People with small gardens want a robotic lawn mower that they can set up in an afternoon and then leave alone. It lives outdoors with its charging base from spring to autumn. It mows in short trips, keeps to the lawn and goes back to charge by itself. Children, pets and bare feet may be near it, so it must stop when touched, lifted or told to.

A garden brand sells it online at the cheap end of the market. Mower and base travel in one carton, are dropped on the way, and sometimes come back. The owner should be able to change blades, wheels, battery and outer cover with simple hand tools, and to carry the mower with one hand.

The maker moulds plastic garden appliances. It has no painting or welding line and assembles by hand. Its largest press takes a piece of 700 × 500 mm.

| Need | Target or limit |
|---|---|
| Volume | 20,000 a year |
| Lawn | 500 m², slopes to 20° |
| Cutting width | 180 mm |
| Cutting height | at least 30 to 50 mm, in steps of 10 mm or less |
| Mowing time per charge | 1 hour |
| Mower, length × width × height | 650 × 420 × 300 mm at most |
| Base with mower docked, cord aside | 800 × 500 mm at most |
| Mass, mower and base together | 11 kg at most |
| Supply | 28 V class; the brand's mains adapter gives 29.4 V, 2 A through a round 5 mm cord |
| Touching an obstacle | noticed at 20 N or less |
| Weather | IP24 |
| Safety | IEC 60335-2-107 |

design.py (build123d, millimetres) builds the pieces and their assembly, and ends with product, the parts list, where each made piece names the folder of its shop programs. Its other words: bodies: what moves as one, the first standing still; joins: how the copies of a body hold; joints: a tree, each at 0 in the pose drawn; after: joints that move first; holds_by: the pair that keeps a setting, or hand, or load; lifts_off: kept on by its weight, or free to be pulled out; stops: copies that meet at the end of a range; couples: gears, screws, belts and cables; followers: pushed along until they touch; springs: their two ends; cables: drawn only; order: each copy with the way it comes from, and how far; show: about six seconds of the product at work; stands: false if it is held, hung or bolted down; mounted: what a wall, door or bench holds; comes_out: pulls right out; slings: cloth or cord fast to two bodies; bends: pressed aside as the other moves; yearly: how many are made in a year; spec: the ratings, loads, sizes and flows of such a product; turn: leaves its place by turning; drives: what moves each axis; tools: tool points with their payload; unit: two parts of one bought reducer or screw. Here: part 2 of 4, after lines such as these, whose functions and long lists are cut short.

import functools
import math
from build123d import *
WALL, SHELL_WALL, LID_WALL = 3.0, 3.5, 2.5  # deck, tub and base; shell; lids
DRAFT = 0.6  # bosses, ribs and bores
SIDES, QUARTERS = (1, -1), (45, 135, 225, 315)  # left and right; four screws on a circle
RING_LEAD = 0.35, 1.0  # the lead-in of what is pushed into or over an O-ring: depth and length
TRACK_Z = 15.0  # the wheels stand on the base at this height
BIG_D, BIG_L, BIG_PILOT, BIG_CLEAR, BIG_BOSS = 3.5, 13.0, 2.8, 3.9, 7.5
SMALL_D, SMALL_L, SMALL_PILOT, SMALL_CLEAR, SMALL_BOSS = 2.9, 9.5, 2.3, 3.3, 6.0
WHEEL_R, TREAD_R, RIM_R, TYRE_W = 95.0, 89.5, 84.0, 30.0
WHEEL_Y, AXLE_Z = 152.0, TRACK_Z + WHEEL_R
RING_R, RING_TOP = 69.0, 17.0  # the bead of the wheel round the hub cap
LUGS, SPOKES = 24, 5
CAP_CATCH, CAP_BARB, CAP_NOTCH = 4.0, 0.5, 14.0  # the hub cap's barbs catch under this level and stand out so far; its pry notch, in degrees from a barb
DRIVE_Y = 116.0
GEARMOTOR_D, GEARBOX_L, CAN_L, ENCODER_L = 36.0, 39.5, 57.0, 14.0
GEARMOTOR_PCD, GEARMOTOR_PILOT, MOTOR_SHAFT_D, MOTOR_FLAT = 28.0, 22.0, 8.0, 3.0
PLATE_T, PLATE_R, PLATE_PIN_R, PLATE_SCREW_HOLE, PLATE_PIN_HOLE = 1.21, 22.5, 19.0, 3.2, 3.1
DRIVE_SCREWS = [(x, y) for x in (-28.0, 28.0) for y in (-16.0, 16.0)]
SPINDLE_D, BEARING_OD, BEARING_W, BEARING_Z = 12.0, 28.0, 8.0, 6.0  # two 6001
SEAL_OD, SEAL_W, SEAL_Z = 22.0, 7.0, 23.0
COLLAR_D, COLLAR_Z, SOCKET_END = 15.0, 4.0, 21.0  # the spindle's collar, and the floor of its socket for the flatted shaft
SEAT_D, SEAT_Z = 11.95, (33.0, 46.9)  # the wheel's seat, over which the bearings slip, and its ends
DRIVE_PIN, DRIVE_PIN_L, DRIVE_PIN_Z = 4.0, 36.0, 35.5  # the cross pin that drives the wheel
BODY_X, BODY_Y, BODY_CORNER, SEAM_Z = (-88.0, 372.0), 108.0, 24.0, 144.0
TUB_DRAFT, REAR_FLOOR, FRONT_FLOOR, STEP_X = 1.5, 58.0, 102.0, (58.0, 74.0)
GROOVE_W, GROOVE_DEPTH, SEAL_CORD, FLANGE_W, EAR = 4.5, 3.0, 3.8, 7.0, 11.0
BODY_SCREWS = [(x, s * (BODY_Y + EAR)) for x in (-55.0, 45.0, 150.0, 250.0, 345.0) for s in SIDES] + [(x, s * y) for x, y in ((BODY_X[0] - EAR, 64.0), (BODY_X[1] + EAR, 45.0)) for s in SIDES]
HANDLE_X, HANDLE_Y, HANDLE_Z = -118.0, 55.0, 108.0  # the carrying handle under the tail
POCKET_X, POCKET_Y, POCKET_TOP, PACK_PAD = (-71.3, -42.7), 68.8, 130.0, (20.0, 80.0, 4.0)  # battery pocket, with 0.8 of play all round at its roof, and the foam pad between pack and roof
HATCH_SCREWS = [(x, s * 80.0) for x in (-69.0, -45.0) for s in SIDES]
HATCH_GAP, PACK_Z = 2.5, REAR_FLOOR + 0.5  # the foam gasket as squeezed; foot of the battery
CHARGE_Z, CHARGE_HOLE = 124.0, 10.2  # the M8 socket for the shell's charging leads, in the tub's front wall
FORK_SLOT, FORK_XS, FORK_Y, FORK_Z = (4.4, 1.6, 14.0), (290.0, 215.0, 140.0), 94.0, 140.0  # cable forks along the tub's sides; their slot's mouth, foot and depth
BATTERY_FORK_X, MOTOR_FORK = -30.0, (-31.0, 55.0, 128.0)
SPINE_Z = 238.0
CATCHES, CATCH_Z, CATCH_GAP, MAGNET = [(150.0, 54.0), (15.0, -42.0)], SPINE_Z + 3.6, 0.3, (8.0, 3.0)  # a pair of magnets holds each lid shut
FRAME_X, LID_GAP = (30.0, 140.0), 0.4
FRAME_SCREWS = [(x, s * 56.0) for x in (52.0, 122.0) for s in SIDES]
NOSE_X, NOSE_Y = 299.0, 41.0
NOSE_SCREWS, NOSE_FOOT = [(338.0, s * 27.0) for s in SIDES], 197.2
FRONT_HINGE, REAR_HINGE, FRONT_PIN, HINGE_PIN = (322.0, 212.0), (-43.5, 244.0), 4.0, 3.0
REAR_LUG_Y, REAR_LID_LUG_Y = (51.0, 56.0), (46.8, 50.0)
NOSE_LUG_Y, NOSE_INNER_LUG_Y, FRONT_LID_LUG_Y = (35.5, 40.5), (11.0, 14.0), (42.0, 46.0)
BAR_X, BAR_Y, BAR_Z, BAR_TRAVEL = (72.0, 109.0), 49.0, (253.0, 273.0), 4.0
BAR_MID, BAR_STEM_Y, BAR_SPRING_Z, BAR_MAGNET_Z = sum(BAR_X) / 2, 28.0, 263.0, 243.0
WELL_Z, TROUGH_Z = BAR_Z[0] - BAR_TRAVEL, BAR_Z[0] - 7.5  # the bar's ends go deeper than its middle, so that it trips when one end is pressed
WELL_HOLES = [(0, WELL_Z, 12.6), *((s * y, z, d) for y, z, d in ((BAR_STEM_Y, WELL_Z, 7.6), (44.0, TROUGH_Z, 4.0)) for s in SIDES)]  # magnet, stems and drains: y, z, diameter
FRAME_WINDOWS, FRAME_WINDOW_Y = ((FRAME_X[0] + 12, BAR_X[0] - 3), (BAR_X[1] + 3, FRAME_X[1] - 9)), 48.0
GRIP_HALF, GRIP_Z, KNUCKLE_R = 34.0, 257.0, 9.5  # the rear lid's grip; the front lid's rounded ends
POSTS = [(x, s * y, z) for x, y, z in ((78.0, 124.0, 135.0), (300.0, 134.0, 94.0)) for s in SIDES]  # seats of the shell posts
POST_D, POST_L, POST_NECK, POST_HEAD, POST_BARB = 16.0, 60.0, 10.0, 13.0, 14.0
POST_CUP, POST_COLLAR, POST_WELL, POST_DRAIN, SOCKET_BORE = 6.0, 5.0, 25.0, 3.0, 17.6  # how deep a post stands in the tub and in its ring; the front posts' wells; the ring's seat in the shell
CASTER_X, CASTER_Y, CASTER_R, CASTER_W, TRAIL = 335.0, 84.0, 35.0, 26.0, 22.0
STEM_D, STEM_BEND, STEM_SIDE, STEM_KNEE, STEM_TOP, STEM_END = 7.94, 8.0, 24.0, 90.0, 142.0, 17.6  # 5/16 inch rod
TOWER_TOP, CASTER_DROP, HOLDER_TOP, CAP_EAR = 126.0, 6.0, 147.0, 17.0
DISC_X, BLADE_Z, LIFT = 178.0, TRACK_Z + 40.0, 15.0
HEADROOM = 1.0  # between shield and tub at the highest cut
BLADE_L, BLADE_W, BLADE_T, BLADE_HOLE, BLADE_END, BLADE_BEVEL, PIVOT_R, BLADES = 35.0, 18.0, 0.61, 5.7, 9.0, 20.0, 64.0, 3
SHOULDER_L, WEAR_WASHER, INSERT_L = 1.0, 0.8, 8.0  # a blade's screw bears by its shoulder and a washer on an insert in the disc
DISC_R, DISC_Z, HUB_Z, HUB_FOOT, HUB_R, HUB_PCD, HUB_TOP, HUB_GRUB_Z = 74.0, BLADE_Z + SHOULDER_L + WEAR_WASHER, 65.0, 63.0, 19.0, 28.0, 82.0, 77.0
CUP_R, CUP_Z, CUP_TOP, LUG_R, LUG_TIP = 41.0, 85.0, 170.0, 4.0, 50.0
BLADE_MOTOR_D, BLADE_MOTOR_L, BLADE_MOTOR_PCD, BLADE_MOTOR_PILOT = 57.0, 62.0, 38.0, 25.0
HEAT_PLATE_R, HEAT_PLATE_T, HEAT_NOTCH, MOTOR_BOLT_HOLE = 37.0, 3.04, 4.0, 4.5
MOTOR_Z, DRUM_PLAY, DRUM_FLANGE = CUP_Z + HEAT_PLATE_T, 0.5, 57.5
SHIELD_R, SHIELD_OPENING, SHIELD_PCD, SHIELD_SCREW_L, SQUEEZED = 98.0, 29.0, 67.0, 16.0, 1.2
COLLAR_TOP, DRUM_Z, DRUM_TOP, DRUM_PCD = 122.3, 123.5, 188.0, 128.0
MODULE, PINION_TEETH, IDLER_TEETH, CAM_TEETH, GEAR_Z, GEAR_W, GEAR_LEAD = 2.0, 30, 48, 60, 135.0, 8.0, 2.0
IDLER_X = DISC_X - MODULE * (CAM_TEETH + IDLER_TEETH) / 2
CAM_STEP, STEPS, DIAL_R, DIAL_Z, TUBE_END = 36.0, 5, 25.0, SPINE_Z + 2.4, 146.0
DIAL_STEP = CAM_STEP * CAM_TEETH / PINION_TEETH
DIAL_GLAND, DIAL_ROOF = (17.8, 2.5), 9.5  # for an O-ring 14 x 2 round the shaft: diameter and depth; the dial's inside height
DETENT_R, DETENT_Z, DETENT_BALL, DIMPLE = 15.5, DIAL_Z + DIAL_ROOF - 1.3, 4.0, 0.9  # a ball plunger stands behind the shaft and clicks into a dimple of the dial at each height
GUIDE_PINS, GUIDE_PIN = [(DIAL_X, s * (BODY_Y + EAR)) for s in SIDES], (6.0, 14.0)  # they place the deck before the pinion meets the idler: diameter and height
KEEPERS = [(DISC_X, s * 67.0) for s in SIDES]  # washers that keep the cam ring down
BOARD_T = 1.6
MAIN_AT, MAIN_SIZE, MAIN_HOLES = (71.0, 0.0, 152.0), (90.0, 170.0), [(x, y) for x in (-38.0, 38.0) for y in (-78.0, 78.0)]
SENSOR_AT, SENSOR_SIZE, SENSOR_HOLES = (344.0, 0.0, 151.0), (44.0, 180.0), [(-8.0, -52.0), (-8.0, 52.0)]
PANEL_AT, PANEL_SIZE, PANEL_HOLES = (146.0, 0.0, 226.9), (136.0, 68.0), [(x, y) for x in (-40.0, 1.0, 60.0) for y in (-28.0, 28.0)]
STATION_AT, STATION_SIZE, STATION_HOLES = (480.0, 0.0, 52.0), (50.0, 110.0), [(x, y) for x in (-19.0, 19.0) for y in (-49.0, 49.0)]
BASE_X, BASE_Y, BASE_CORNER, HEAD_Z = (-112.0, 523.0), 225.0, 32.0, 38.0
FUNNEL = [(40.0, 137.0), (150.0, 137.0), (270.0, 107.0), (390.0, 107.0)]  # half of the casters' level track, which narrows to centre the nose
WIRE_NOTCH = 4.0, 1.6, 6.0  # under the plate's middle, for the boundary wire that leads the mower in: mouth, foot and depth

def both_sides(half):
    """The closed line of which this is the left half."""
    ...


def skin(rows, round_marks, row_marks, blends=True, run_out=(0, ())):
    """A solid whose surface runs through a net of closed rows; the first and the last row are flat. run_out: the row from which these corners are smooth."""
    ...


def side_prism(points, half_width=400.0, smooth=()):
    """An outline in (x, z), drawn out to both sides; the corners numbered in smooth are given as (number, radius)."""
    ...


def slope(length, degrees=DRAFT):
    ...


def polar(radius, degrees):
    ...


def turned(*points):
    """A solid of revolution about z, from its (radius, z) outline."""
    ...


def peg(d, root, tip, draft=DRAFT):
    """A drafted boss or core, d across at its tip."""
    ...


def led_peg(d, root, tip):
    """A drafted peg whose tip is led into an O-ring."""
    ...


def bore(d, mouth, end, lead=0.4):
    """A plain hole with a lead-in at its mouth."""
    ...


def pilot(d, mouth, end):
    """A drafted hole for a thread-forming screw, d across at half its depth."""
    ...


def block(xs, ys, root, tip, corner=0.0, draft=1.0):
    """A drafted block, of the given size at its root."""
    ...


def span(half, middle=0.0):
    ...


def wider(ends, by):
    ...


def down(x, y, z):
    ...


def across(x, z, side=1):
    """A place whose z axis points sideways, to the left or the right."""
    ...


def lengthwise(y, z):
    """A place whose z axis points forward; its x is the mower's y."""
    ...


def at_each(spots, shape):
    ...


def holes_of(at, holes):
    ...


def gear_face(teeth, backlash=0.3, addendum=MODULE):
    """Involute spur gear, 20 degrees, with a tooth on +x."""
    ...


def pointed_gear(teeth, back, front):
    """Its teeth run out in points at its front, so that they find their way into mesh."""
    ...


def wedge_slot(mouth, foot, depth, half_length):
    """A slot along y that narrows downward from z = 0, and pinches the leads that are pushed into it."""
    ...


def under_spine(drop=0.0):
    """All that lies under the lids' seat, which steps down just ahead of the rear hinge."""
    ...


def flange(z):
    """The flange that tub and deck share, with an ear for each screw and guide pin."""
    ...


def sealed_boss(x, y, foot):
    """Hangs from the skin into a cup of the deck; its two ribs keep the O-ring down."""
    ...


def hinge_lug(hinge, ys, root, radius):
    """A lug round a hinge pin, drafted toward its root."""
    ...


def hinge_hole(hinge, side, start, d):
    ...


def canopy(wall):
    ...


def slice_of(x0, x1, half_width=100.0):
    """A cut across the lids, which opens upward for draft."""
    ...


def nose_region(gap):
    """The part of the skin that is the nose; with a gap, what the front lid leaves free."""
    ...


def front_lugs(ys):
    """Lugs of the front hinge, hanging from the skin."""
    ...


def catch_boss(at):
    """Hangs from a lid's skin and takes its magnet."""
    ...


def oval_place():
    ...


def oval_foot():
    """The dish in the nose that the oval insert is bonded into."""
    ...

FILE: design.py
@functools.cache
def make_nose():
    with BuildPart() as nose:
        add(canopy(0))
        add(nose_region(0), mode=Mode.INTERSECT)
        add(canopy(LID_WALL), mode=Mode.SUBTRACT)
        add([*front_lugs(NOSE_LUG_Y), *front_lugs(NOSE_INNER_LUG_Y), *(sealed_boss(x, y, NOSE_FOOT) for x, y in NOSE_SCREWS)])
        add([block((FRONT_HINGE[0] + 3, 370), span(1.4, s * (NOSE_LUG_Y[1] - 1.6)), 225, 185, draft=DRAFT) & canopy(1.2) for s in SIDES])  # ribs tie the lugs to the front wall, and bear the open lid
        add([under_spine(), *(hinge_hole(FRONT_HINGE, s, NOSE_INNER_LUG_Y[0] - 1, FRONT_PIN - 0.1) for s in SIDES), *at_each(NOSE_SCREWS, pilot(SMALL_PILOT, NOSE_FOOT, 211)), oval_foot().moved(oval_place())], mode=Mode.SUBTRACT)
        add(block((NOSE_X + 4, NOSE_X + 26), span(33), 240, 200, 4, 0) - canopy(0.4), mode=Mode.SUBTRACT)  # field for the label
    return nose.part


def make_oval_insert():
    with BuildPart() as insert:
        add(oval_foot())
        split(bisect_by=Plane.XY.offset(0.1), keep=Keep.BOTTOM)
        extrude(insert.faces().sort_by(Axis.Z)[-1], 0.7, taper=60)
    return insert.part


def finger_lip(wall):
    """The roll at the front of the rear lid."""
    with BuildPart() as lip:
        with BuildSketch(Plane.XZ) as outline:
            Polygon((14, 261 - wall), (38, 266 - wall), (42 - wall, 265 - wall), (43 - wall, GRIP_Z - wall), (14, GRIP_Z - wall), align=None)
            fillet(outline.vertices().sort_by_distance((42, 265, 0))[0], 3.2 - wall)
        extrude(amount=GRIP_HALF - wall, both=True)
    return lip.part


def rear_notches():
    """Room for the deck's lugs."""
    return [block((-60, REAR_HINGE[0]), sorted(s * y for y in wider(REAR_LUG_Y, 0.7)), SPINE_Z - 1, REAR_HINGE[1] + 5.5) for s in SIDES]


@functools.cache
def make_rear_lid():
    with BuildPart() as lid:
        add(canopy(0))
        add(slice_of(FRAME_X[0] - LID_GAP, 400), mode=Mode.SUBTRACT)
        add(finger_lip(0))
        add([canopy(LID_WALL) & slice_of(-100, FRAME_X[0] + 1), finger_lip(LID_WALL), side_prism([(-100, 150), (100, 150), (100, SPINE_Z), (-100, SPINE_Z)])], mode=Mode.SUBTRACT)
        add([catch_boss(CATCHES[1]), *(hinge_lug(REAR_HINGE, [s * y for y in REAR_LID_LUG_Y], REAR_HINGE[1] + 14, 3.8) & canopy(1.2) for s in SIDES)])  # each pin bears in a lug and in the side wall
        add([*rear_notches(), *(hinge_hole(REAR_HINGE, s, REAR_LID_LUG_Y[0] - 1, HINGE_PIN + 0.25) for s in SIDES)], mode=Mode.SUBTRACT)  # the holes run out through the sides
    return lid.part


def frame_body(wall):
    """The stop frame as one solid, with the bar's well and a window before and behind it."""
    with BuildPart() as body:
        add(canopy(wall))
        add(block(wider(FRAME_X, -wall), span(100), 230, 280, draft=DRAFT), mode=Mode.INTERSECT)
        windows = [block(wider(xs, wall), span(FRAME_WINDOW_Y + wall), 270, 230, 3 + wall) for xs in FRAME_WINDOWS]
        notches = [block(xs, span(36 + wall), 270, 243 - wall) for xs in ((FRAME_X[0] - 9, FRAME_X[0] + 20), (FRAME_X[1] - 14, FRAME_X[1] + 9))]  # for the lids' grips
        island = [block(span(x - wall, BAR_MID), span(y - wall), TROUGH_Z - wall, WELL_Z - wall) for x, y in ((9.5, 37), (30, 8))]  # seats the springs and stops the bar's middle
        add([block(wider(BAR_X, 1 + wall), span(BAR_Y + 1.5 + wall), 270, TROUGH_Z - wall, 1 + wall) - island, *windows, *notches], mode=Mode.SUBTRACT)
    return body.part


@functools.cache
def make_stop_frame():
    with BuildPart() as frame:
        add(frame_body(0))
        add(frame_body(2.0), mode=Mode.SUBTRACT)
        add([sealed_boss(x, y, SPINE_Z) for x, y in FRAME_SCREWS])
        add(at_each(FRAME_SCREWS, pilot(SMALL_PILOT, SPINE_Z, 256)), mode=Mode.SUBTRACT)
        split(bisect_by=Plane.XY.offset(SPINE_Z), keep=Keep.TOP)
        add([bore(d, z, z - 2, 0.2).moved(Location((BAR_MID, y))) for y, z, d in WELL_HOLES], mode=Mode.SUBTRACT)
    return frame.part


def bar_body(wall):
    """An arched cap, built along x and turned across the mower."""
    half = (BAR_X[1] - BAR_X[0]) / 2
    section = lambda x, z, lean: both_sides([(x + lean * (z - h), y, h) for y, h in ((0, z + 0.3), (half - 3.5, z), (half - 0.4, z - 4), (half, BAR_Z[0] - 4), (0, BAR_Z[0] - 4))])
    rows = [section(x, BAR_Z[1] - drop, lean) for x, drop, lean in ((-BAR_Y + 0.3, 11, -0.03), (-BAR_Y + 7, 4.5, 0), (0, 0.3, 0), (BAR_Y - 7, 4.5, 0), (BAR_Y - 0.3, 11, 0.03))]
    if wall:
        rows = [[Vector(p.X * (1 - wall / BAR_Y), p.Y * (1 - wall / half), p.Z - wall) for p in row] for row in rows]
    return skin(rows, [None, 1.5, 1.5, 0, 0], [0, 2.5, None, 2.5, 0], not wall).moved(Location((BAR_MID, 0), 90))


@functools.cache
def make_stop_bar():
    with BuildPart() as bar:
        add(bar_body(0))
        add(bar_body(2.2), mode=Mode.SUBTRACT)
        split(bisect_by=Plane.XY.offset(BAR_Z[0]), keep=Keep.TOP)
        with Locations((BAR_MID, BAR_STEM_Y), (BAR_MID, -BAR_STEM_Y)):  # guide stems with seats for the springs
            add([peg(6.8, BAR_Z[1] - 3.2, WELL_Z - 2), block(span(6.5), span(0.8), BAR_Z[1] - 3.2, BAR_SPRING_Z, draft=DRAFT)])
            add(pilot(SMALL_PILOT - 0.1, WELL_Z - 2, BAR_Z[1] - 4.5), mode=Mode.SUBTRACT)
        with Locations((BAR_MID, 0)):  # the magnet's boss
            add(peg(11.5, BAR_Z[1] - 1, BAR_MAGNET_Z))
            add([peg(8.08, BAR_MAGNET_Z, BAR_MAGNET_Z + 3), peg(6.4, BAR_MAGNET_Z + 3, BAR_Z[1] - 2.4)], mode=Mode.SUBTRACT)
    return bar.part


# ---------------------------------------------------------------- tub
TOWERS = [(x, y, MAIN_AT[2]) for x, y in holes_of(MAIN_AT, MAIN_HOLES)] + [(x, y, SENSOR_AT[2]) for x, y in holes_of(SENSOR_AT, SENSOR_HOLES)]
DRUM_SCREWS = [(DISC_X + polar(DRUM_PCD / 2, a)[0], polar(DRUM_PCD / 2, a)[1]) for a in QUARTERS]
CAP_SCREWS = [(CASTER_X + e * CAP_EAR, s * CASTER_Y) for s in SIDES for e in SIDES]
KEEPER_Z = GEAR_Z + GEAR_W + 0.4
FLOOR_RIBS, CRADLE_RIBS = (90.0, 250.0, 276.0, 302.0), (20.0, 55.0)
TUB_OPENINGS = [(DISC_X, 0, COLLAR_TOP, 103), (sum(POCKET_X) / 2, POCKET_Y - 14, POCKET_TOP + WALL, 16)]  # motor cup, battery lead
WELL_DRAINS = [(x + POST_WELL / 2 - POST_DRAIN / 2 - 0.7, y, z) for x, y, z in POSTS[2:]]


def tub_body(wall):
    """The tub as one solid, with the hollows that rise into it from below; with a wall, the room inside."""
    step = [(STEP_X[0] - wall, 40), (STEP_X[0] - wall, REAR_FLOOR), (STEP_X[1] - wall * 0.7, FRONT_FLOOR + wall), (400, FRONT_FLOOR + wall), (400, 40)]
    with BuildPart() as body:
        add(block(wider(BODY_X, slope(wall, TUB_DRAFT) - wall), span(BODY_Y + slope(wall, TUB_DRAFT) - wall), SEAM_Z + wall, REAR_FLOOR + wall, BODY_CORNER - wall, TUB_DRAFT))
        fillet(body.edges().group_by(Axis.Z)[0], 5 - wall)
        add(side_prism(step, smooth=[(2, 3 + wall)]), mode=Mode.SUBTRACT)
        add([block(wider(POCKET_X, wall + 0.8), span(POCKET_Y + wall + 0.8), REAR_FLOOR - 1, POCKET_TOP + wall, 3 + wall, DRAFT),
             *at_each([(DISC_X, 0)], peg(2 * (53 + wall), FRONT_FLOOR - 1, COLLAR_TOP - WALL + wall, 1)),
             *(peg(8 + 2 * wall, REAR_FLOOR - 1, top - 11.5 + wall).moved(Location((x, y))) for x, y, top in [*TOWERS, (IDLER_X, 0, GEAR_Z + 8.5)])], mode=Mode.SUBTRACT)
    return body.part


def outline_face(grow):
    with BuildSketch() as outline:
        with Locations((sum(BODY_X) / 2, 0)):
            RectangleRounded(BODY_X[1] - BODY_X[0] + 2 * grow, 2 * (BODY_Y + grow), BODY_CORNER + grow)
    return outline.sketch


def handle():
    """A hood for four fingers, open below; it lies behind the battery, 175 from the blades, and the mower hangs from it with the blades turned away."""
    flange_z = SEAM_Z - GROOVE_DEPTH
    with BuildPart() as hood:
        add(block((HANDLE_X, BODY_X[0] + 20), span(HANDLE_Y), flange_z, HANDLE_Z, 10))
        fillet(hood.edges().group_by(Axis.Z)[0], 1.2)
        add(block((HANDLE_X + WALL + 0.2, BODY_X[0] + 30), span(HANDLE_Y - WALL - 0.2), HANDLE_Z, flange_z - WALL, 7), mode=Mode.SUBTRACT)
    return hood.part


def cable_forks():
    """Ribs on the walls, each with a slot, that keep the leads away from the gears and the seal."""
    places = [Location((x, s * FORK_Y, FORK_Z), s * 90) for x in FORK_XS for s in SIDES] + [Location((BATTERY_FORK_X, FORK_Y, FORK_Z), 90)]
    places += [Location((MOTOR_FORK[0], s * MOTOR_FORK[1], MOTOR_FORK[2]), 180) for s in SIDES]
    with BuildPart() as forks:
        with Locations(*places):
            add(block((-7, 14), span(0.8), 0, REAR_FLOOR - FORK_Z, draft=-DRAFT))
            add(wedge_slot(*FORK_SLOT, 3), mode=Mode.SUBTRACT)
        add(tub_body(WALL / 2), mode=Mode.INTERSECT)
    return forks.part


def drum_locators():
    """Four ribs round the collar that centre the drum's flange, and with it the cam ring."""
    with BuildPart() as ribs:
        with Locations((DISC_X, 0)), PolarLocations(0, 4):
            add(block((54, DRUM_FLANGE + 6.5), span(1.2), FRONT_FLOOR + 1, DRUM_Z + 2, draft=DRAFT))
        add(bore(2 * DRUM_FLANGE + 0.3, DRUM_Z + 2, COLLAR_TOP).moved(Location((DISC_X, 0))), mode=Mode.SUBTRACT)
    return ribs.part


@functools.cache
def make_tub():
    flange_z, drives, casters = SEAM_Z - GROOVE_DEPTH - WALL, [across(0, AXLE_Z, s) for s in SIDES], [(CASTER_X, s * CASTER_Y) for s in SIDES]
    drive_screws = [place * Location(spot) for place in drives for spot in DRIVE_SCREWS]
    bosses = ((DRUM_SCREWS, DRUM_Z), (CAP_SCREWS, TOWER_TOP), (KEEPERS, KEEPER_Z))
    with BuildPart() as rim:  # the seal's groove, screw bosses, guide pins, the handle, and cups and wells for the shell's posts
        add(flange(flange_z))
        extrude((outline_face(FLANGE_W) - outline_face(GROOVE_W)).moved(Location((0, 0, SEAM_Z))), -GROOVE_DEPTH)
        with BuildSketch(Plane.XY.offset(flange_z)):
            for (x, y, z), width in zip(POSTS, (POST_D + 4.6, POST_D + 4.6, POST_WELL + 11, POST_WELL + 11)):
                with Locations(Location((x, (y + math.copysign(BODY_Y - 10, y)) / 2), 90)):
                    SlotCenterToCenter(abs(y) - BODY_Y + 10, width)
        extrude(amount=WALL)
        pin, tip = GUIDE_PIN[0] / 2, SEAM_Z + GUIDE_PIN[1]
        add([handle(), *at_each(BODY_SCREWS, peg(BIG_BOSS, SEAM_Z, SEAM_Z - 12.5)), *at_each(GUIDE_PINS, turned((0, flange_z + 1), (pin + 0.08, flange_z + 1), (pin - 0.1, tip - 2), (pin - 1.2, tip), (0, tip)))])
        for seats, room, depth in ((POSTS[:2], POST_D + 0.1, POST_CUP), (POSTS[2:], POST_WELL, flange_z + WALL - POSTS[2][2])):
            with Locations(*seats):
                add(peg(room + 4.2, depth - WALL, -WALL, 1))
                add([peg(room, depth, 0, 1), bore(POST_NECK, 0, -WALL)], mode=Mode.SUBTRACT)
        with Locations(*POSTS[2:]), PolarLocations(0, 4, 45):  # ribs that hold a front post's foot upright; when the shell has gone 6, the post leans on the well's rim
            add(block((POST_D / 2 + 0.05, POST_WELL / 2 + 1), span(1.1), 0, POST_CUP))
        add([*at_each(BODY_SCREWS, bore(BIG_PILOT, SEAM_Z, SEAM_Z - 10.8)), *at_each(WELL_DRAINS, peg(POST_DRAIN, 0, -WALL))], mode=Mode.SUBTRACT)
    with BuildPart() as tub:
        add(tub_body(0))
        # spigots and bosses for the wheel drives
        add([rim.part, *at_each(drives, turned((0, 100), (PLATE_R, 100), (PLATE_R, DRIVE_Y - 0.6), (PLATE_R - 0.6, DRIVE_Y), (0, DRIVE_Y))), *at_each(drive_screws, peg(BIG_BOSS, 100, DRIVE_Y))])
        add([tub_body(WALL), *at_each(drives, peg(GEARMOTOR_D + 2, DRIVE_Y, 99)), *at_each(drive_screws, bore(BIG_PILOT, DRIVE_Y, DRIVE_Y - 10.6))], mode=Mode.SUBTRACT)
        # bosses inside, and their holes
        add([*at_each(TOWERS, peg(SMALL_BOSS + 0.5, -10, 0)), *at_each([(IDLER_X, 0)], peg(9.5, GEAR_Z - 1, KEEPER_Z)), *(boss for spots, top in bosses for boss in at_each(spots, peg(BIG_BOSS, FRONT_FLOOR + 1, top))),
             *at_each(HATCH_SCREWS, peg(BIG_BOSS, REAR_FLOOR + 1, REAR_FLOOR + 12)), *at_each(casters, peg(15.5, FRONT_FLOOR + 1, TOWER_TOP)),
             *at_each(casters, peg(BUSH_FLANGE, FRONT_FLOOR + 1, TOWER_TOP + CAP_RING_Z - 1.1)),  # shoulders under the caps' O-rings
             *(block(span(1.1, x), span(BODY_Y - 2.5), FRONT_FLOOR + 1, FRONT_FLOOR + 14, draft=DRAFT) for x in FLOOR_RIBS),
             *(block((POCKET_X[1] + 2, STEP_X[0] - 1.5), span(1.2, s * y), REAR_FLOOR + 1, REAR_FLOOR + 24, draft=DRAFT) for y in CRADLE_RIBS for s in SIDES)])
        add([cable_forks(), drum_locators()])
        add([*at_each([*TOWERS, (IDLER_X, 0, KEEPER_Z)], bore(SMALL_PILOT, 0, -9.3)), *at_each(HATCH_SCREWS, bore(BIG_PILOT, REAR_FLOOR, REAR_FLOOR + 10)),
             *(hole for spots, top in bosses for shape in (bore(BIG_PILOT, top, top - 13), peg(BIG_PILOT - 0.2, FRONT_FLOOR, top - 15.5, 1)) for hole in at_each(spots, shape)),
             *(hole for mouth in (TOWER_TOP, FRONT_FLOOR) for hole in at_each(casters, bore(BUSH_D - 0.08, mouth, TOWER_TOP - 12))),
             *(bore(d, z, z - WALL).moved(Location((x, y))) for x, y, z, d in TUB_OPENINGS), bore(CHARGE_HOLE, BODY_X[1] + 1, BODY_X[1] - 2 * WALL).moved(lengthwise(0, CHARGE_Z))], mode=Mode.SUBTRACT)
    return tub.part


def make_body_seal():
    """Silicone cord in the tub's groove; the deck squeezes it by a fifth."""
    with BuildPart() as seal:
        path = outline_face(GROOVE_W / 2).wire()
        with BuildSketch(Plane(path @ 0, z_dir=path % 0)):
            Circle(SEAL_CORD / 2)
        sweep(path=path)
    return seal.part


POCKET_W, HATCH_HOLES = POCKET_X[1] - POCKET_X[0], [(x - sum(POCKET_X) / 2, y) for x, y in HATCH_SCREWS]
HATCH, GASKET_WINDOW = (POCKET_W + 12, 2 * POCKET_Y + 38, 6.0), (POCKET_W, 2 * POCKET_Y, 3.0)  # width, length, corner


def hatch_face():
    with BuildSketch() as outline:
        RectangleRounded(*HATCH)
    return outline.sketch


def make_battery_hatch():
    """Its deep rim keeps it flat on the gasket, its spacers set the squeeze, and the battery stands on its frame."""
    (xs, ys), rim, seat = (span(size / 2) for size in HATCH[:2]), 11.0, PACK_Z - REAR_FLOOR + HATCH_GAP
    with BuildPart() as hatch:
        add([block(xs, ys, 0, -rim, HATCH[2]), block(span(8), span(POCKET_Y - 6), 0, seat, 3)])
        add([block(wider(xs, -2.3), wider(ys, -2.3), -rim, -WALL, HATCH[2] - 2.3), block(span(6), span(POCKET_Y - 8), seat, 0, 1)], mode=Mode.SUBTRACT)
        with Locations(*HATCH_HOLES):
            add(peg(6.6, 0, HATCH_GAP))
            add(bore(BIG_CLEAR, -WALL, HATCH_GAP), mode=Mode.SUBTRACT)
    return hatch.part


GASKET_T, GASKET_HOLE = 4.0, 7.0  # soft closed-cell EPDM, 0.03 MPa as squeezed


def make_hatch_gasket():
    with BuildPart() as gasket:
        with BuildSketch():
            add(hatch_face())
            RectangleRounded(*GASKET_WINDOW, mode=Mode.SUBTRACT)
            with Locations(*HATCH_HOLES):
                Circle(GASKET_HOLE / 2, mode=Mode.SUBTRACT)
        extrude(amount=GASKET_T)
    return gasket.part


# ---------------------------------------------------------------- wheel drives and wheels; z points outward
def make_motor_plate():
    with BuildPart() as plate:
        with BuildSketch():
            Circle(PLATE_R)
            Circle(GEARMOTOR_PILOT / 2 + 0.05, mode=Mode.SUBTRACT)
            with PolarLocations(GEARMOTOR_PCD / 2, 4, 45):
                Circle(PLATE_SCREW_HOLE / 2, mode=Mode.SUBTRACT)
            with PolarLocations(PLATE_PIN_R, 4):
                Circle(PLATE_PIN_HOLE / 2, mode=Mode.SUBTRACT)
        extrude(amount=PLATE_T)
    return plate.part


HOUSING_SEAT, HOUSING_BORE = (BEARING_Z - 1, BEARING_Z + 2 * BEARING_W), BEARING_OD - 0.06


def housing_moulding():
    """Seats for two 6001 bearings and a 12 x 22 x 7 seal; its skirt takes the tub's spigot and an O-ring."""
    seat, seal, end, (mouth, shoulder) = BEARING_OD / 2, SEAL_OD / 2, SEAL_Z + SEAL_W, HOUSING_SEAT
    with BuildPart() as housing:
        with BuildSketch(Plane.XZ):
            Polygon((0, -7), (26.3, -7), (26.4, 0), (26.3, 4.2), (20.6, 4.2), (20.5, mouth + 2.2), (seat + 3.3, mouth + 2.2), (seat + 3.05, shoulder + 2.8), (seal + 3, shoulder + 2.8), (seal + 2.9, end + 2), (0, end + 2), align=None)
        revolve(axis=Axis.Z)
        for x, y in DRIVE_SCREWS:
            with Locations(Location((0, 0, 0), math.degrees(math.atan2(y, x)))):
                add(block((15, math.hypot(x, y) + 4.6), span(4.6), 0, WALL, 4.5))
        with PolarLocations(0, 4):
            add(side_prism([(15, 3), (25.5, 3), (16.5, shoulder - 2), (15, shoulder - 2)], 1.0) & block((0, 30), span(1.0), 3, shoulder - 1, draft=DRAFT))
        add(turned((0, -7), (24.5, -7), (24.1, -6.5), (24.1, -4), (PLATE_R + 0.2, -4), (PLATE_R + 0.15, PLATE_T), (17.5, PLATE_T), (17.4, mouth - 0.8), (seat + 0.6, mouth - 0.8), (seat - 0.15, mouth + 0.4), (seat - 0.35, shoulder), (seal + 1.4, shoulder),
                   (seal, SEAL_Z), (seal, end), (7, end), (7, end + 2), (0, end + 2)), mode=Mode.SUBTRACT)
        with PolarLocations(PLATE_PIN_R, 4):  # pins that take the motor's torque
            add(peg(2.9, PLATE_T, 0.1))
        with Locations(*DRIVE_SCREWS):
            add(bore(BIG_CLEAR, WALL, 0), mode=Mode.SUBTRACT)
    return housing.part


def make_bearing_housing():
    with BuildPart() as housing:
        add(housing_moulding())
        add(bore(HOUSING_BORE, HOUSING_SEAT[0] - 2, HOUSING_SEAT[1]), mode=Mode.SUBTRACT)  # the seat is bored true
    return housing.part


SOCKET_LEAD, SOCKET_FLAT_Z, SOCKET_PILOT, CHIP_ROOM = 8.1, 9.0, 7.0, 2.0  # the socket's round mouth, where its flat begins, and the hole that the broach follows
SOCKET_R, SOCKET_FLAT, SOCKET_PILOT_X = MOTOR_SHAFT_D / 2 + 0.02, MOTOR_FLAT + 0.02, MOTOR_FLAT - SOCKET_PILOT / 2
SPINDLE_TAP_DEPTH, SPINDLE_FIT = 8.5, SPINDLE_D + 0.01  # m5 in the bearings
SPINDLE = [(COLLAR_D / 2 - 0.5, COLLAR_Z), (COLLAR_D / 2, COLLAR_Z + 0.5), (COLLAR_D / 2, BEARING_Z), (SPINDLE_FIT / 2, BEARING_Z), (SPINDLE_FIT / 2, HOUSING_SEAT[1]), (SEAT_D / 2, SEAL_Z),
           (SEAT_D / 2, SEAT_Z[1] - 1), (SEAT_D / 2 - 0.6, SEAT_Z[1])]


def drilled(d, mouth, end):
    """A drilled hole with its 118 degree point."""
    return turned((0, mouth), (d / 2, mouth), (d / 2, end), (0, end + math.copysign(0.3 * d, end - mouth)))


def socket_face():
    """Takes the gearmotor's shaft of 8 with its flat of 7."""
    with BuildSketch() as socket:
        Circle(SOCKET_R)
        with Locations((SOCKET_FLAT, 0)):
            Rectangle(MOTOR_SHAFT_D, MOTOR_SHAFT_D, align=(Align.MIN, Align.CENTER), mode=Mode.SUBTRACT)
    return socket.sketch


def make_spindle():
    """The bearings are pressed on it while it stands on its collar, and the gearmotor is pushed into it last."""
    with BuildPart() as spindle:
        with BuildSketch(Plane.XZ):
            Polygon((0, COLLAR_Z + SOCKET_LEAD / 2 + 0.4), (SOCKET_LEAD / 2 + 0.4, COLLAR_Z), *SPINDLE, (0, SEAT_Z[1]), align=None)
        revolve(axis=Axis.Z)
        add([drilled(SOCKET_LEAD, COLLAR_Z, SOCKET_FLAT_Z), drilled(SOCKET_PILOT, COLLAR_Z, SOCKET_END + CHIP_ROOM).moved(Location((SOCKET_PILOT_X, 0))),
             bore(5, SEAT_Z[1], SEAT_Z[1] - SPINDLE_TAP_DEPTH, 0.15), drilled(4.2, SEAT_Z[1], SEAT_Z[1] - SPINDLE_TAP_DEPTH - 2)], mode=Mode.SUBTRACT)
        extrude(socket_face().moved(Location((0, 0, SOCKET_FLAT_Z))), SOCKET_END - SOCKET_FLAT_Z, mode=Mode.SUBTRACT)
        with Locations(lengthwise(0, DRIVE_PIN_Z)):
            Cylinder(DRIVE_PIN / 2, 2 * SEAT_D, mode=Mode.SUBTRACT)
    return spindle.part


HUB_FACES = (DRIVE_Y + SEAT_Z[0] - WHEEL_Y, 11.0)


def cap_windows():
    """Where the hub cap's barbs catch."""
    return [block((RING_R - 0.8, RING_R + 1.2), span(6), -4, CAP_CATCH).rotate(Axis.Z, k * 360 / SPOKES) for k in range(SPOKES)]

def make_wheel():
    (inner, outer), hub, pin, reach = HUB_FACES, SEAT_D / 2 + 3.2, DRIVE_PIN / 2, DRIVE_PIN_L / 2 + 0.3
    with BuildPart() as wheel:
        with BuildSketch(Plane.XZ):
            Polygon((0, inner), (hub, inner), (hub + 0.15, outer - 3), (17, outer - 3), (28, -3), (RING_R + 2.9, -3), (RING_R + 3, outer - 3), (RIM_R - 3, outer - 3), (RIM_R - 2.7, -TYRE_W / 2), (RIM_R - 0.3, -TYRE_W / 2),
                    (RIM_R, outer - 3), (RIM_R - 0.05, outer), (RING_R + 3, outer), (RING_R + 2.9, RING_TOP - 0.8), (RING_R + 2.1, RING_TOP), (RING_R + 0.9, RING_TOP), (RING_R + 0.2, RING_TOP - 0.8), (RING_R, 0), (29.3, 0), (18.3, outer), (0, outer), align=None)
        revolve(axis=Axis.Z)
        with PolarLocations(0, 2 * SPOKES, 18):  # ribs on the inner side
            add([block((34, RIM_R - 1.5), span(1.0), -1, -11, draft=DRAFT), block((RING_R + 1.5, RIM_R - 1.5), span(1.1), outer - 2, -1, draft=DRAFT)])
        add(block(span(reach + 2.4), span(pin + 2.6), outer - 2.9, inner, 2, DRAFT))  # a slotted bar takes the cross pin, on which the hub seats
        add([block(span(reach), span(pin + 0.05), inner, inner + DRIVE_PIN_Z - SEAT_Z[0] + pin, draft=DRAFT), *(block((s * hub, s * reach), span(pin + 0.05), inner, outer - 3, draft=DRAFT) for s in SIDES)], mode=Mode.SUBTRACT)
        add([bore(SEAT_D + 0.1, inner, outer, 0.6), *cap_windows()], mode=Mode.SUBTRACT)
    return wheel.part


def make_tyre():
    half = TYRE_W / 2
    with BuildPart() as tyre:
        with BuildSketch(Plane.XZ):
            Polygon((RIM_R - 0.3, -half), (TREAD_R - 0.3, -half), (TREAD_R, 0), (TREAD_R - 0.3, half - 2), (TREAD_R - 2, half), (RING_R + 2.95, half), (RING_R + 3, HUB_FACES[1]), (RIM_R - 0.05, HUB_FACES[1]), (RIM_R, HUB_FACES[1] - 3), align=None)
        revolve(axis=Axis.Z)
        for way, start in ((1, 90), (-1, 90 + 180 / LUGS)):  # two staggered rows of lugs
            with PolarLocations(0, LUGS, start):
                add(block((TREAD_R - 2, WHEEL_R), span(2.6), 0, way * (half - 3), 1.0, 2))
    return tyre.part


def cap_body(wall):
    """The hub cap as one solid: a rim, five spokes with dished fields between them, and a boss over the screw."""
    with BuildPart() as body:
        with BuildSketch(Plane.XZ):
            Polygon((0, -wall), (RING_R - 0.25 - wall, -wall), (RING_R - 0.45 - wall, RING_TOP - 0.5 - wall), (RING_R - 3, RING_TOP - 0.5 - wall), (59, 13.5 - wall), (17, 17 - wall), (13, 18.5 - wall), (0, 18.5 - wall), align=None)
        revolve(axis=Axis.Z)
        for z, apex, outer in ((20, 15, 56), (4.5 - wall, 28, 53)):
            with BuildSketch(Plane.XY.offset(z)) as dish:
                Circle(outer + wall)
                x = apex - wall / math.sin(math.radians(38))
                Polygon((x, 0), *[Vector(x, 0) + Vector(polar(70, a)) for a in (-38, 38)], align=None, mode=Mode.INTERSECT)
                fillet(dish.vertices(), 3.5 + wall)
        hollow = loft(ruled=True, mode=Mode.PRIVATE)
        with PolarLocations(0, SPOKES, 180 / SPOKES):
            add(hollow, mode=Mode.SUBTRACT)
    return body.part


def cap_slits():
    """They leave each barb on a tongue that springs; the wide one is the notch for a screwdriver."""
    slit, notch = block((RING_R - 3, RING_R), span(0.8), -1, 12, draft=DRAFT), block((RING_R - 3.6, RING_R), span(4), -1, RING_TOP, draft=DRAFT)
    return [notch.rotate(Axis.Z, CAP_NOTCH), *(slit.rotate(Axis.Z, k * 360 / SPOKES + 5 * s) for k in range(SPOKES) for s in SIDES)]


@functools.cache
def make_hub_cap():
    with BuildPart() as cap:
        add(cap_body(0))
        add([cap_body(2.0), *cap_slits()], mode=Mode.SUBTRACT)
        with BuildSketch(Plane.XZ.rotated((0, 0, -4))):  # barbs, whose backs slope at 45 degrees and let go when the cap is pried
            tip = RING_R + CAP_BARB
            Polygon((RING_R - 1.5, 0.4), (RING_R - 0.5, 0.4), (tip, CAP_CATCH - 1), (tip, CAP_CATCH - 0.55), (tip - 1, CAP_CATCH + 0.45), (RING_R - 1.5, CAP_CATCH + 0.45), align=None)
        barb = revolve(axis=Axis.Z, revolution_arc=8, mode=Mode.PRIVATE)
        with PolarLocations(0, SPOKES):
            add(barb)
    return cap.part


# ---------------------------------------------------------------- casters
CASTER_AXLE_Z = TRACK_Z + CASTER_R
STEM_CORNERS = [(0, 0, STEM_TOP), (0, 0, STEM_KNEE), (0, STEM_SIDE, STEM_KNEE), (-TRAIL, STEM_SIDE, CASTER_AXLE_Z), (-TRAIL, -STEM_END, CASTER_AXLE_Z)]
HOLDER_Z, CROSS_PIN, CROSS_PIN_Z, CAP_RING_Z = TOWER_TOP + 1 + CASTER_DROP, 2.5, 137.5, -1.1


def make_caster_stem():
    with BuildPart() as stem:
        with BuildLine() as path:
            FilletPolyline(*STEM_CORNERS, radius=STEM_BEND)
        with BuildSketch(Plane.XY.offset(STEM_TOP)):
            Circle(STEM_D / 2)
        sweep(path=path.line)
        chamfer(stem.faces().filter_by(GeomType.PLANE).edges(), 0.5)
        with Locations(across(0, CROSS_PIN_Z)):
            Cylinder(CROSS_PIN / 2 + 0.05, 2 * STEM_D, mode=Mode.SUBTRACT)
    return stem.part


BUSH_BORE, BUSH_D, BUSH_L, BUSH_FLANGE = STEM_D + 0.36, 10.0, TOWER_TOP - FRONT_FLOOR, 17.6


def make_caster_bush():
    """Acetal does not swell: once the bush is pressed in, the stem has 0.28 of play and drops by its weight. The cap keeps its flange down."""
    hole, seat = BUSH_BORE / 2, BUSH_D / 2
    with BuildPart() as bush:
        with BuildSketch(Plane.XZ):
            Polygon((hole, -BUSH_L), (seat - 0.25, -BUSH_L), (seat, 1 - BUSH_L), (seat, 0), (BUSH_FLANGE / 2, 0), (BUSH_FLANGE / 2, 1), (hole + 0.3, 1), (hole, 0.7), align=None)
        revolve(axis=Axis.Z)
    return bush.part


def make_caster_wheel():
    half, hole = CASTER_W / 2, STEM_D / 2 + 0.12
    with BuildPart() as wheel:
        with BuildSketch(Plane.XZ):
            with BuildLine():
                Polyline((CASTER_R - 1.3, half - 1), (CASTER_R - 3.4, half - 1), (CASTER_R - 3.6, 1.5), (hole + 3.2, 1.5), (hole + 3, half), (hole + 0.5, half), (hole + 0.13, half - 0.5), (hole, 0), (CASTER_R, 0))
                RadiusArc((CASTER_R, 0), (CASTER_R - 1.3, half - 1), -68)
            make_face()
            mirror(about=Plane.XZ)
        revolve(axis=Axis.Z)
        for way in SIDES:
            with PolarLocations(0, 6):
                add(block((hole + 1.5, CASTER_R - 2.5), span(0.9), way, way * (half - 4), draft=DRAFT))
    return wheel.part


def holder_moulding():
    top, floor = HOLDER_TOP - HOLDER_Z, STEM_TOP - HOLDER_Z
    with BuildPart() as holder:
        add(peg(14, 0, top))
        add([peg(STEM_D + 0.04, 0, floor), peg(8.08, top, top - 3.2)], mode=Mode.SUBTRACT)
    return holder.part


def make_magnet_holder():
    """Pinned on the stem: its top bears the mower's nose, its foot is the drop stop."""
    with BuildPart() as holder:
        add(holder_moulding())
        with Locations(across(0, CROSS_PIN_Z - HOLDER_Z)):
            Cylinder(CROSS_PIN / 2 - 0.025, 20, mode=Mode.SUBTRACT)
    return holder.part


def make_caster_cap():
    top, rim, roof, (depth, length) = HOLDER_TOP - TOWER_TOP, -5, 1.05, RING_LEAD
    gland = BUSH_FLANGE / 2 + 0.15
    knee = gland + slope(roof - rim - length, 1)
    with BuildPart() as cap:
        add([peg(21.6, 0, top + 2.5), peg(21.9, 0, rim)])
        add(block(span(CAP_EAR + 4.5), span(4.5), 0, WALL, 4.4))
        add([peg(16.4, rim, top), turned((0, rim), (knee + depth, rim), (knee, rim + length), (gland, roof), (0, roof))], mode=Mode.SUBTRACT)  # the skirt seals on the tub's tower by an O-ring
        with Locations((CAP_EAR, 0), (-CAP_EAR, 0)):
            add(bore(BIG_CLEAR, WALL, 0), mode=Mode.SUBTRACT)
    return cap.part


# ---------------------------------------------------------------- cutter and its height adjustment, about the disc's axis
def cup_r(z):
    return CUP_R + slope(z - CUP_Z)


def drum_r(z):
    return 45.8 - slope(z - DRUM_Z)


def make_motor_cup():
    """The motor comes in from below on its heat plate, and an O-ring 57 x 2 seals round its end bell."""
    motor, plate = BLADE_MOTOR_D / 2, HEAT_PLATE_R + 0.1
    gland = motor + 1.65
    with BuildPart() as cup:
        with BuildSketch(Plane.XZ):
            Polygon((0, CUP_Z), (CUP_R - 0.6, CUP_Z), (cup_r(CUP_Z + 0.6), CUP_Z + 0.6), (cup_r(CUP_TOP), CUP_TOP), (0, CUP_TOP), align=None)
        revolve(axis=Axis.Z)
        with Locations((0, 0, CUP_TOP)):  # the lugs that rest on the cam ring
            Cylinder(LUG_R, 2 * LUG_TIP, rotation=(90, 0, 0))
            Cylinder(LUG_R - 2.4, 2 * LUG_TIP - 5, rotation=(90, 0, 0), mode=Mode.SUBTRACT)
        split(bisect_by=Plane.XY.offset(CUP_TOP), keep=Keep.BOTTOM)
        add(peg(2 * (CUP_R - 2.5), CUP_TOP, MOTOR_Z + WALL), mode=Mode.SUBTRACT)
        add(peg(2 * (gland + 2.4), MOTOR_Z + 1, MOTOR_Z + 5))
        with PolarLocations(SHIELD_PCD / 2, 3):
            add([peg(BIG_BOSS - 0.5, MOTOR_Z + 1, MOTOR_Z + 12), block((2, 6), span(1.6), MOTOR_Z + 1, MOTOR_Z + 12)])
            add(bore(BIG_PILOT, MOTOR_Z, MOTOR_Z + 10, 0.2), mode=Mode.SUBTRACT)
        add(turned((0, CUP_Z), (plate + 0.4, CUP_Z), (plate + 0.05, CUP_Z + 0.4), (plate, MOTOR_Z), (gland + 0.4, MOTOR_Z), (gland, MOTOR_Z + 0.5), (gland, MOTOR_Z + 2.7), (motor + 0.2, MOTOR_Z + 2.7),
                   (motor + 0.2, MOTOR_Z + 5), (0, MOTOR_Z + 5)), mode=Mode.SUBTRACT)
        with PolarLocations(SHIELD_PCD / 2, 3, 60):  # pins that clock the plate
            add(peg(HEAT_NOTCH - 0.3, MOTOR_Z, CUP_Z + 0.5))
    return cup.part


def make_heat_plate():
    """The motor is screwed to it metal on metal, and sheds its heat through it into the draught over the disc."""
    with BuildPart() as plate:
        with BuildSketch():
            Circle(HEAT_PLATE_R)
            Circle(BLADE_MOTOR_PILOT / 2 + 0.05, mode=Mode.SUBTRACT)
            with PolarLocations(BLADE_MOTOR_PCD / 2, 4, 45):
                Circle(MOTOR_BOLT_HOLE / 2, mode=Mode.SUBTRACT)
            with PolarLocations(HEAT_PLATE_R, 6):  # notches for the shield's screws and the cup's pins
                SlotCenterToCenter(2 * HEAT_PLATE_R - SHIELD_PCD, HEAT_NOTCH, mode=Mode.SUBTRACT)
        extrude(amount=HEAT_PLATE_T)
    return plate.part


def make_drum():
    """Guides the cup, keys it by two slots, carries the cam ring and clamps the bellows."""
    lowest = CUP_TOP - LUG_R - LIFT
    with BuildPart() as drum:
        with BuildSketch(Plane.XY.offset(DRUM_Z)):
            Circle(DRUM_FLANGE)
            for a in (45, 135):
                SlotCenterToCenter(DRUM_PCD, 10, rotation=a)
            with PolarLocations(DRUM_PCD / 2, 4, 45):
                Circle(BIG_CLEAR / 2, mode=Mode.SUBTRACT)
        extrude(amount=WALL)
        add(turned((0, DRUM_Z), (drum_r(DRUM_Z), DRUM_Z), (drum_r(DRUM_TOP), DRUM_TOP - 0.6), (drum_r(DRUM_TOP) - 0.6, DRUM_TOP), (0, DRUM_TOP)))
        add(turned((0, DRUM_Z), (cup_r(DRUM_Z) + DRUM_PLAY, DRUM_Z), (cup_r(DRUM_TOP) + DRUM_PLAY, DRUM_TOP - 0.6), (cup_r(DRUM_TOP) + DRUM_PLAY + 0.6, DRUM_TOP), (0, DRUM_TOP)), mode=Mode.SUBTRACT)
        add(block(span(LUG_R + 0.15 + slope(DRUM_TOP - lowest)), span(60), DRUM_TOP, lowest - 0.1, draft=DRAFT), mode=Mode.SUBTRACT)
    return drum.part


def cam_notch():
    """Five level steps with ramps between them, cut down into the ring's wall; a wall at each end stops the lug.
    The gears are timed by closing the body with the ring against its low wall and the dial in its first click."""
    past, flat = math.degrees(math.asin(LUG_R / 45.6)), 4.0
    floor = []
    for k in range(STEPS):
        a, z = (k - (STEPS - 1) / 2) * CAM_STEP, CUP_TOP - LUG_R - LIFT + 2 * LIFT * k / (STEPS - 1)
        floor += [(a - (past if k == 0 else flat), z), (a + (past if k == STEPS - 1 else flat), z)]
    leans = [Vector(polar(slope(DRUM_TOP - z, 1), a + 90)) * ((k == len(floor) - 1) - (k == 0)) for k, (a, z) in enumerate(floor)]
    return Solid.make_loft([Wire.make_polygon([(*polar(40, a), z), (*polar(54, a), z), *(Vector(*polar(r, a), DRUM_TOP + 2) + lean for r in (54, 40))]) for (a, z), lean in zip(floor, leans)], ruled=True)


@functools.cache
def make_cam_ring():
    foot, rim = DRUM_Z + WALL, MODULE * CAM_TEETH / 2 - 5.3
    with BuildPart() as ring:
        extrude(gear_face(CAM_TEETH).moved(Location((0, 0, GEAR_Z))), GEAR_W, dir=(0, 0, 1))
        add(peg(2 * rim, GEAR_Z + GEAR_W, GEAR_Z + WALL, 1), mode=Mode.SUBTRACT)
        add(turned((0, foot), (drum_r(GEAR_Z) + 3.1, foot), (drum_r(GEAR_Z) + 3.25, GEAR_Z), (drum_r(DRUM_TOP) + 3.25, DRUM_TOP - 2), (0, DRUM_TOP - 2)))
        add(turned((0, foot), (drum_r(foot) + 0.8, foot), (drum_r(foot + 0.6) + 0.25, foot + 0.6), (drum_r(DRUM_TOP) + 0.25, DRUM_TOP), (0, DRUM_TOP)), mode=Mode.SUBTRACT)
        with PolarLocations(0, 2, 90):
            add(cam_notch(), mode=Mode.SUBTRACT)
    return ring.part


@functools.cache
def make_idler():
    with BuildPart() as idler:
        add(pointed_gear(IDLER_TEETH, 0, GEAR_W))
        add(turned((7.9, WALL), (MODULE * IDLER_TEETH / 2 - 5.4, WALL), (MODULE * IDLER_TEETH / 2 - 5.3, GEAR_W), (7.8, GEAR_W)), mode=Mode.SUBTRACT)
        with PolarLocations(0, 6):
            add(block((6.5, MODULE * IDLER_TEETH / 2 - 4), span(0.9), 1, GEAR_W - 1))
        add(turned((0, 0), (5.4, 0), (4.98, 0.5), (4.89, GEAR_W), (0, GEAR_W)), mode=Mode.SUBTRACT)
    return idler.part


SQUARE_L = 7.0


def dial_square(play):
    """One corner is cut off, so that the dial goes on one way only."""
    with BuildSketch() as drive:
        Circle(6.2 + play)
        Rectangle(9.2 + 2 * play, 9.2 + 2 * play, mode=Mode.INTERSECT)
        with Locations(Location(polar(10 + play, 45), 45)):
            Rectangle(10, 10, mode=Mode.SUBTRACT)
    return drive.sketch


@functools.cache
def make_pinion():
    """Its hollow shaft runs in the deck's tube, sealed by a greased O-ring, and carries the dial on a square."""
    with BuildPart() as pinion:
        add(pointed_gear(PINION_TEETH, GEAR_Z + GEAR_W, GEAR_Z))
        add(peg(MODULE * PINION_TEETH - 10.6, GEAR_Z, GEAR_Z + GEAR_W - WALL, 1), mode=Mode.SUBTRACT)
        add([peg(19, GEAR_Z + GEAR_W, TUBE_END), led_peg(14.45, TUBE_END, DIAL_Z)])
        extrude(dial_square(0).moved(Location((0, 0, DIAL_Z))), SQUARE_L, taper=DRAFT)
        add([peg(9.4, GEAR_Z, DIAL_Z - 4.5), bore(SMALL_PILOT, DIAL_Z + SQUARE_L, DIAL_Z - 2.5)], mode=Mode.SUBTRACT)
    return pinion.part


def make_height_dial():
    with BuildPart() as dial:
        with BuildSketch(Plane.XY.offset(-1.2)) as grip:
            Circle(DIAL_R)
            with PolarLocations(DIAL_R + 5, 10, 18):
                Circle(6.5, mode=Mode.SUBTRACT)
        extrude(amount=13.2, taper=1.5)
        add(turned((10, -1.2), (DIAL_R - 3.6, -1.2), (DIAL_R - 3.9, DIAL_ROOF), (10.2, DIAL_ROOF), (10, 0), (0, 0), (0, -1.2)), mode=Mode.SUBTRACT)
        with PolarLocations(DETENT_R, STEPS, 180, DIAL_STEP * STEPS):  # dimples of 120 degrees for the detent
            add(turned((0, DIAL_ROOF), (slope(DIMPLE, 60), DIAL_ROOF), (0, DIAL_ROOF + DIMPLE)), mode=Mode.SUBTRACT)
        add(peg(14.6, 12, SQUARE_L + 0.2, 1), mode=Mode.SUBTRACT)
        extrude(dial_square(0.1), SQUARE_L + 1, taper=DRAFT, mode=Mode.SUBTRACT)
        with Locations((DIAL_R - 8, 0, 12)):  # the pointer
            Box(11, 1.6, 1.0, mode=Mode.SUBTRACT)
    return dial.part


FLANKS, FOLD_WALL, FOLD_R, BELLOWS_Z = 8, 1.6, (42.2, 49.7), (CUP_Z - SQUEEZED, COLLAR_TOP)
BELLOWS_WEB, BELLOWS_RIM, BEAD_H, BEAD_R = 1.0, 55.5, 0.7, (38.9, 53.5)  # its flanges: thickness and outer radius; the half-round bead that seals on each: height, lower and upper radius
FOLDS = [(FOLD_R[k % 2], BELLOWS_Z[0] + 3 + (BELLOWS_Z[1] - BELLOWS_Z[0] - 4) * k / FLANKS) for k in range(FLANKS + 1)]


def make_bellows():
    """Its upper bead is squeezed under the drum, its lower one between cup and shield. In 50 Shore it pulls 3 N at the lowest setting, where the carriage weighs 11."""
    (low, top), inner = BELLOWS_Z, FOLD_R[0]
    with BuildPart() as bellows:
        with BuildSketch(Plane.XZ):
            Polygon((37.6, low), (inner + FOLD_WALL, low), *[(r + FOLD_WALL, z) for r, z in FOLDS], (inner + FOLD_WALL, top), (BELLOWS_RIM, top), (BELLOWS_RIM, top + BELLOWS_WEB), (inner, top + BELLOWS_WEB), *FOLDS[::-1],
                    (inner, low + BELLOWS_WEB), (37.6, low + BELLOWS_WEB), align=None)
            with Locations(*[(r, z + BELLOWS_WEB) for r, z in zip(BEAD_R, BELLOWS_Z)]):
                Circle(BEAD_H)
        revolve(axis=Axis.Z)
    return bellows.part


SHIELD_Z = CUP_Z - SQUEEZED


def make_shield():
    with BuildPart() as shield:
        with BuildSketch(Plane.XZ) as outline:
            Polygon((SHIELD_OPENING, CUP_Z), (37.2, CUP_Z), (37.3, SHIELD_Z), (78, SHIELD_Z), (SHIELD_R - 1, 68), (SHIELD_R, BLADE_Z - 2), (SHIELD_R - 2.6, BLADE_Z - 2), (SHIELD_R - 3.6, 66.7), (77, SHIELD_Z - 2.6), (SHIELD_OPENING, SHIELD_Z - 2.6), align=None)
        revolve(axis=Axis.Z)
        with PolarLocations(0, 6):  # stiffening ribs, which stay clear of the tub at the highest setting
            add(block((56, 77), span(1.0), SHIELD_Z, FRONT_FLOOR - LIFT - HEADROOM))
        with PolarLocations(SHIELD_PCD / 2, 3):
            add(bore(BIG_CLEAR, SHIELD_Z - 2.6, CUP_Z, 0.2), mode=Mode.SUBTRACT)
    return shield.part


HUB_PILOT = 13.0
HUB = [(HUB_PILOT / 2 - 0.55, HUB_FOOT), (HUB_PILOT / 2 - 0.05, HUB_FOOT + 0.5), (HUB_PILOT / 2 - 0.05, HUB_Z), (HUB_R - 0.5, HUB_Z), (HUB_R, HUB_Z + 0.5), (HUB_R, HUB_Z + 6.5), (HUB_R - 0.5, HUB_Z + 7), (9, HUB_Z + 7), (9, HUB_TOP - 0.5), (8.5, HUB_TOP)]


def make_disc_hub():
    with BuildPart() as hub:
        with BuildSketch(Plane.XZ):
            Polygon((0, HUB[0][1]), *HUB, (0, HUB_TOP), align=None)
        revolve(axis=Axis.Z)
        add(bore(MOTOR_SHAFT_D + 0.03, HUB_TOP, HUB[0][1]), mode=Mode.SUBTRACT)
        add(drilled(4, 10, 1).moved(lengthwise(0, HUB_GRUB_Z)), mode=Mode.SUBTRACT)  # M4 set screw
        with Locations((0, 0, HUB_Z)), PolarLocations(HUB_PCD / 2, 3, 60):
            Cylinder(2, 16, mode=Mode.SUBTRACT)  # M4
    return hub.part


def make_disc():
    with BuildPart() as disc:
        with BuildSketch(Plane.XZ):
            Polygon((HUB_PILOT / 2, HUB_Z - WALL), (24, HUB_Z - WALL), (44, DISC_Z), (DISC_R, DISC_Z), (DISC_R - 0.1, DISC_Z + 6), (DISC_R - 2.1, DISC_Z + 6), (DISC_R - 2.2, DISC_Z + WALL), (44.4, DISC_Z + WALL), (24.4, HUB_Z), (HUB_PILOT / 2 + 0.4, HUB_Z), (HUB_PILOT / 2, HUB_Z - 0.4), align=None)
        revolve(axis=Axis.Z)
        with PolarLocations(0, 6, 30):
            add(block((26, DISC_R - 1), span(0.9), DISC_Z + 1.5, DISC_Z + 6) - turned((0, 50), (44.2, 50), (44.2, DISC_Z + 1.5), (24.2, HUB_Z - 1.5), (0, HUB_Z - 1.5)))
        with PolarLocations(HUB_PCD / 2, 3, 60):
            add(bore(4.5, HUB_Z - WALL, HUB_Z, 0.2), mode=Mode.SUBTRACT)
        with PolarLocations(PIVOT_R, BLADES):
            add(peg(10.5, DISC_Z + 1, DISC_Z + INSERT_L + 1))
            add(bore(5, DISC_Z, DISC_Z + INSERT_L + 1, 0.1), mode=Mode.SUBTRACT)  # heat-set insert M4
    return disc.part


BLADE_HOLES = (0.0, BLADE_L - 2 * BLADE_END)


def make_blade():
    """Double-edged, with a hole at each end so that it can be turned round."""
    bevel = BLADE_T / math.tan(math.radians(BLADE_BEVEL))
    with BuildPart() as blade:
        with BuildSketch(Plane.YZ.offset(-BLADE_END)):
            Polygon((-BLADE_W / 2, 0), (BLADE_W / 2, 0), (BLADE_W / 2 - bevel, BLADE_T), (bevel - BLADE_W / 2, BLADE_T), align=None)
        extrude(amount=BLADE_L)
        with Locations(*[(x, 0) for x in BLADE_HOLES]):
            Cylinder(BLADE_HOLE / 2, 4, mode=Mode.SUBTRACT)
    return blade.part


SHOULDER_D, PIVOT_HEAD, PIVOT_L, PIVOT_KEY, PIVOT_NECK = 5.5, (9.5, 2.8), 9.0, (3.0, 1.8), 3.55


def make_blade_screw():
    """Shouldered M4 screw with a locking patch: it is drawn tight on its shoulder."""
    with BuildPart() as screw:
        with BuildSketch(Plane.XZ) as outline:
            Polygon((0, PIVOT_HEAD[1]), (PIVOT_HEAD[0] / 2 - 1, PIVOT_HEAD[1]), (PIVOT_HEAD[0] / 2, PIVOT_HEAD[1] - 1), (PIVOT_HEAD[0] / 2, 0), (SHOULDER_D / 2, 0), (SHOULDER_D / 2, -SHOULDER_L), (PIVOT_NECK / 2, -SHOULDER_L), (PIVOT_NECK / 2, -SHOULDER_L - 0.7), (2, -SHOULDER_L - 0.7), (2, -PIVOT_L), (0, -PIVOT_L), align=None)
        revolve(axis=Axis.Z)
        with BuildSketch(Plane.XY.offset(PIVOT_HEAD[1])):
            RegularPolygon(PIVOT_KEY[0] / 2, 6, major_radius=False)
        extrude(amount=-PIVOT_KEY[1], mode=Mode.SUBTRACT)
    return screw.part


# ---------------------------------------------------------------- circuit boards
BOARD_CORNER, BOARD_HOLE = 4.0, 3.2


def board(size, holes):
    with BuildPart() as plate:
        with BuildSketch():
            RectangleRounded(*size, BOARD_CORNER)
            with Locations(*holes):
                Circle(BOARD_HOLE / 2, mode=Mode.SUBTRACT)
        extrude(amount=BOARD_T)
    return plate.part


def make_main_board():
    return board(MAIN_SIZE, MAIN_HOLES)


def make_sensor_board():
    return board(SENSOR_SIZE, SENSOR_HOLES)


def make_panel_board():
    return board(PANEL_SIZE, PANEL_HOLES)


def make_station_board():
    return board(STATION_SIZE, STATION_HOLES)


# ---------------------------------------------------------------- charging base
def caster_track(wall):
    """It leaves the casters 10 to each side at its end, where the contacts bear 17."""
    half = [(x + wall * (k == len(FUNNEL) - 1), y + wall) for k, (x, y) in enumerate(FUNNEL)]
    with BuildPart() as track:
        with BuildSketch(Plane.XY.offset(TRACK_Z - wall)) as plan:
            Polygon(*[(x, -y) for x, y in half], *half[::-1], align=None)
            fillet(plan.vertices().filter_by(lambda v: v.X > half[0][0] + 1), 25 + wall)
        extrude(amount=35, taper=-5)
    return track.part


def wire_notch():
    return wedge_slot(*WIRE_NOTCH, (BASE_X[1] - BASE_X[0]) / 2 + 0.5).moved(down(sum(BASE_X) / 2, 0, 0) * Rot(0, 0, 90))
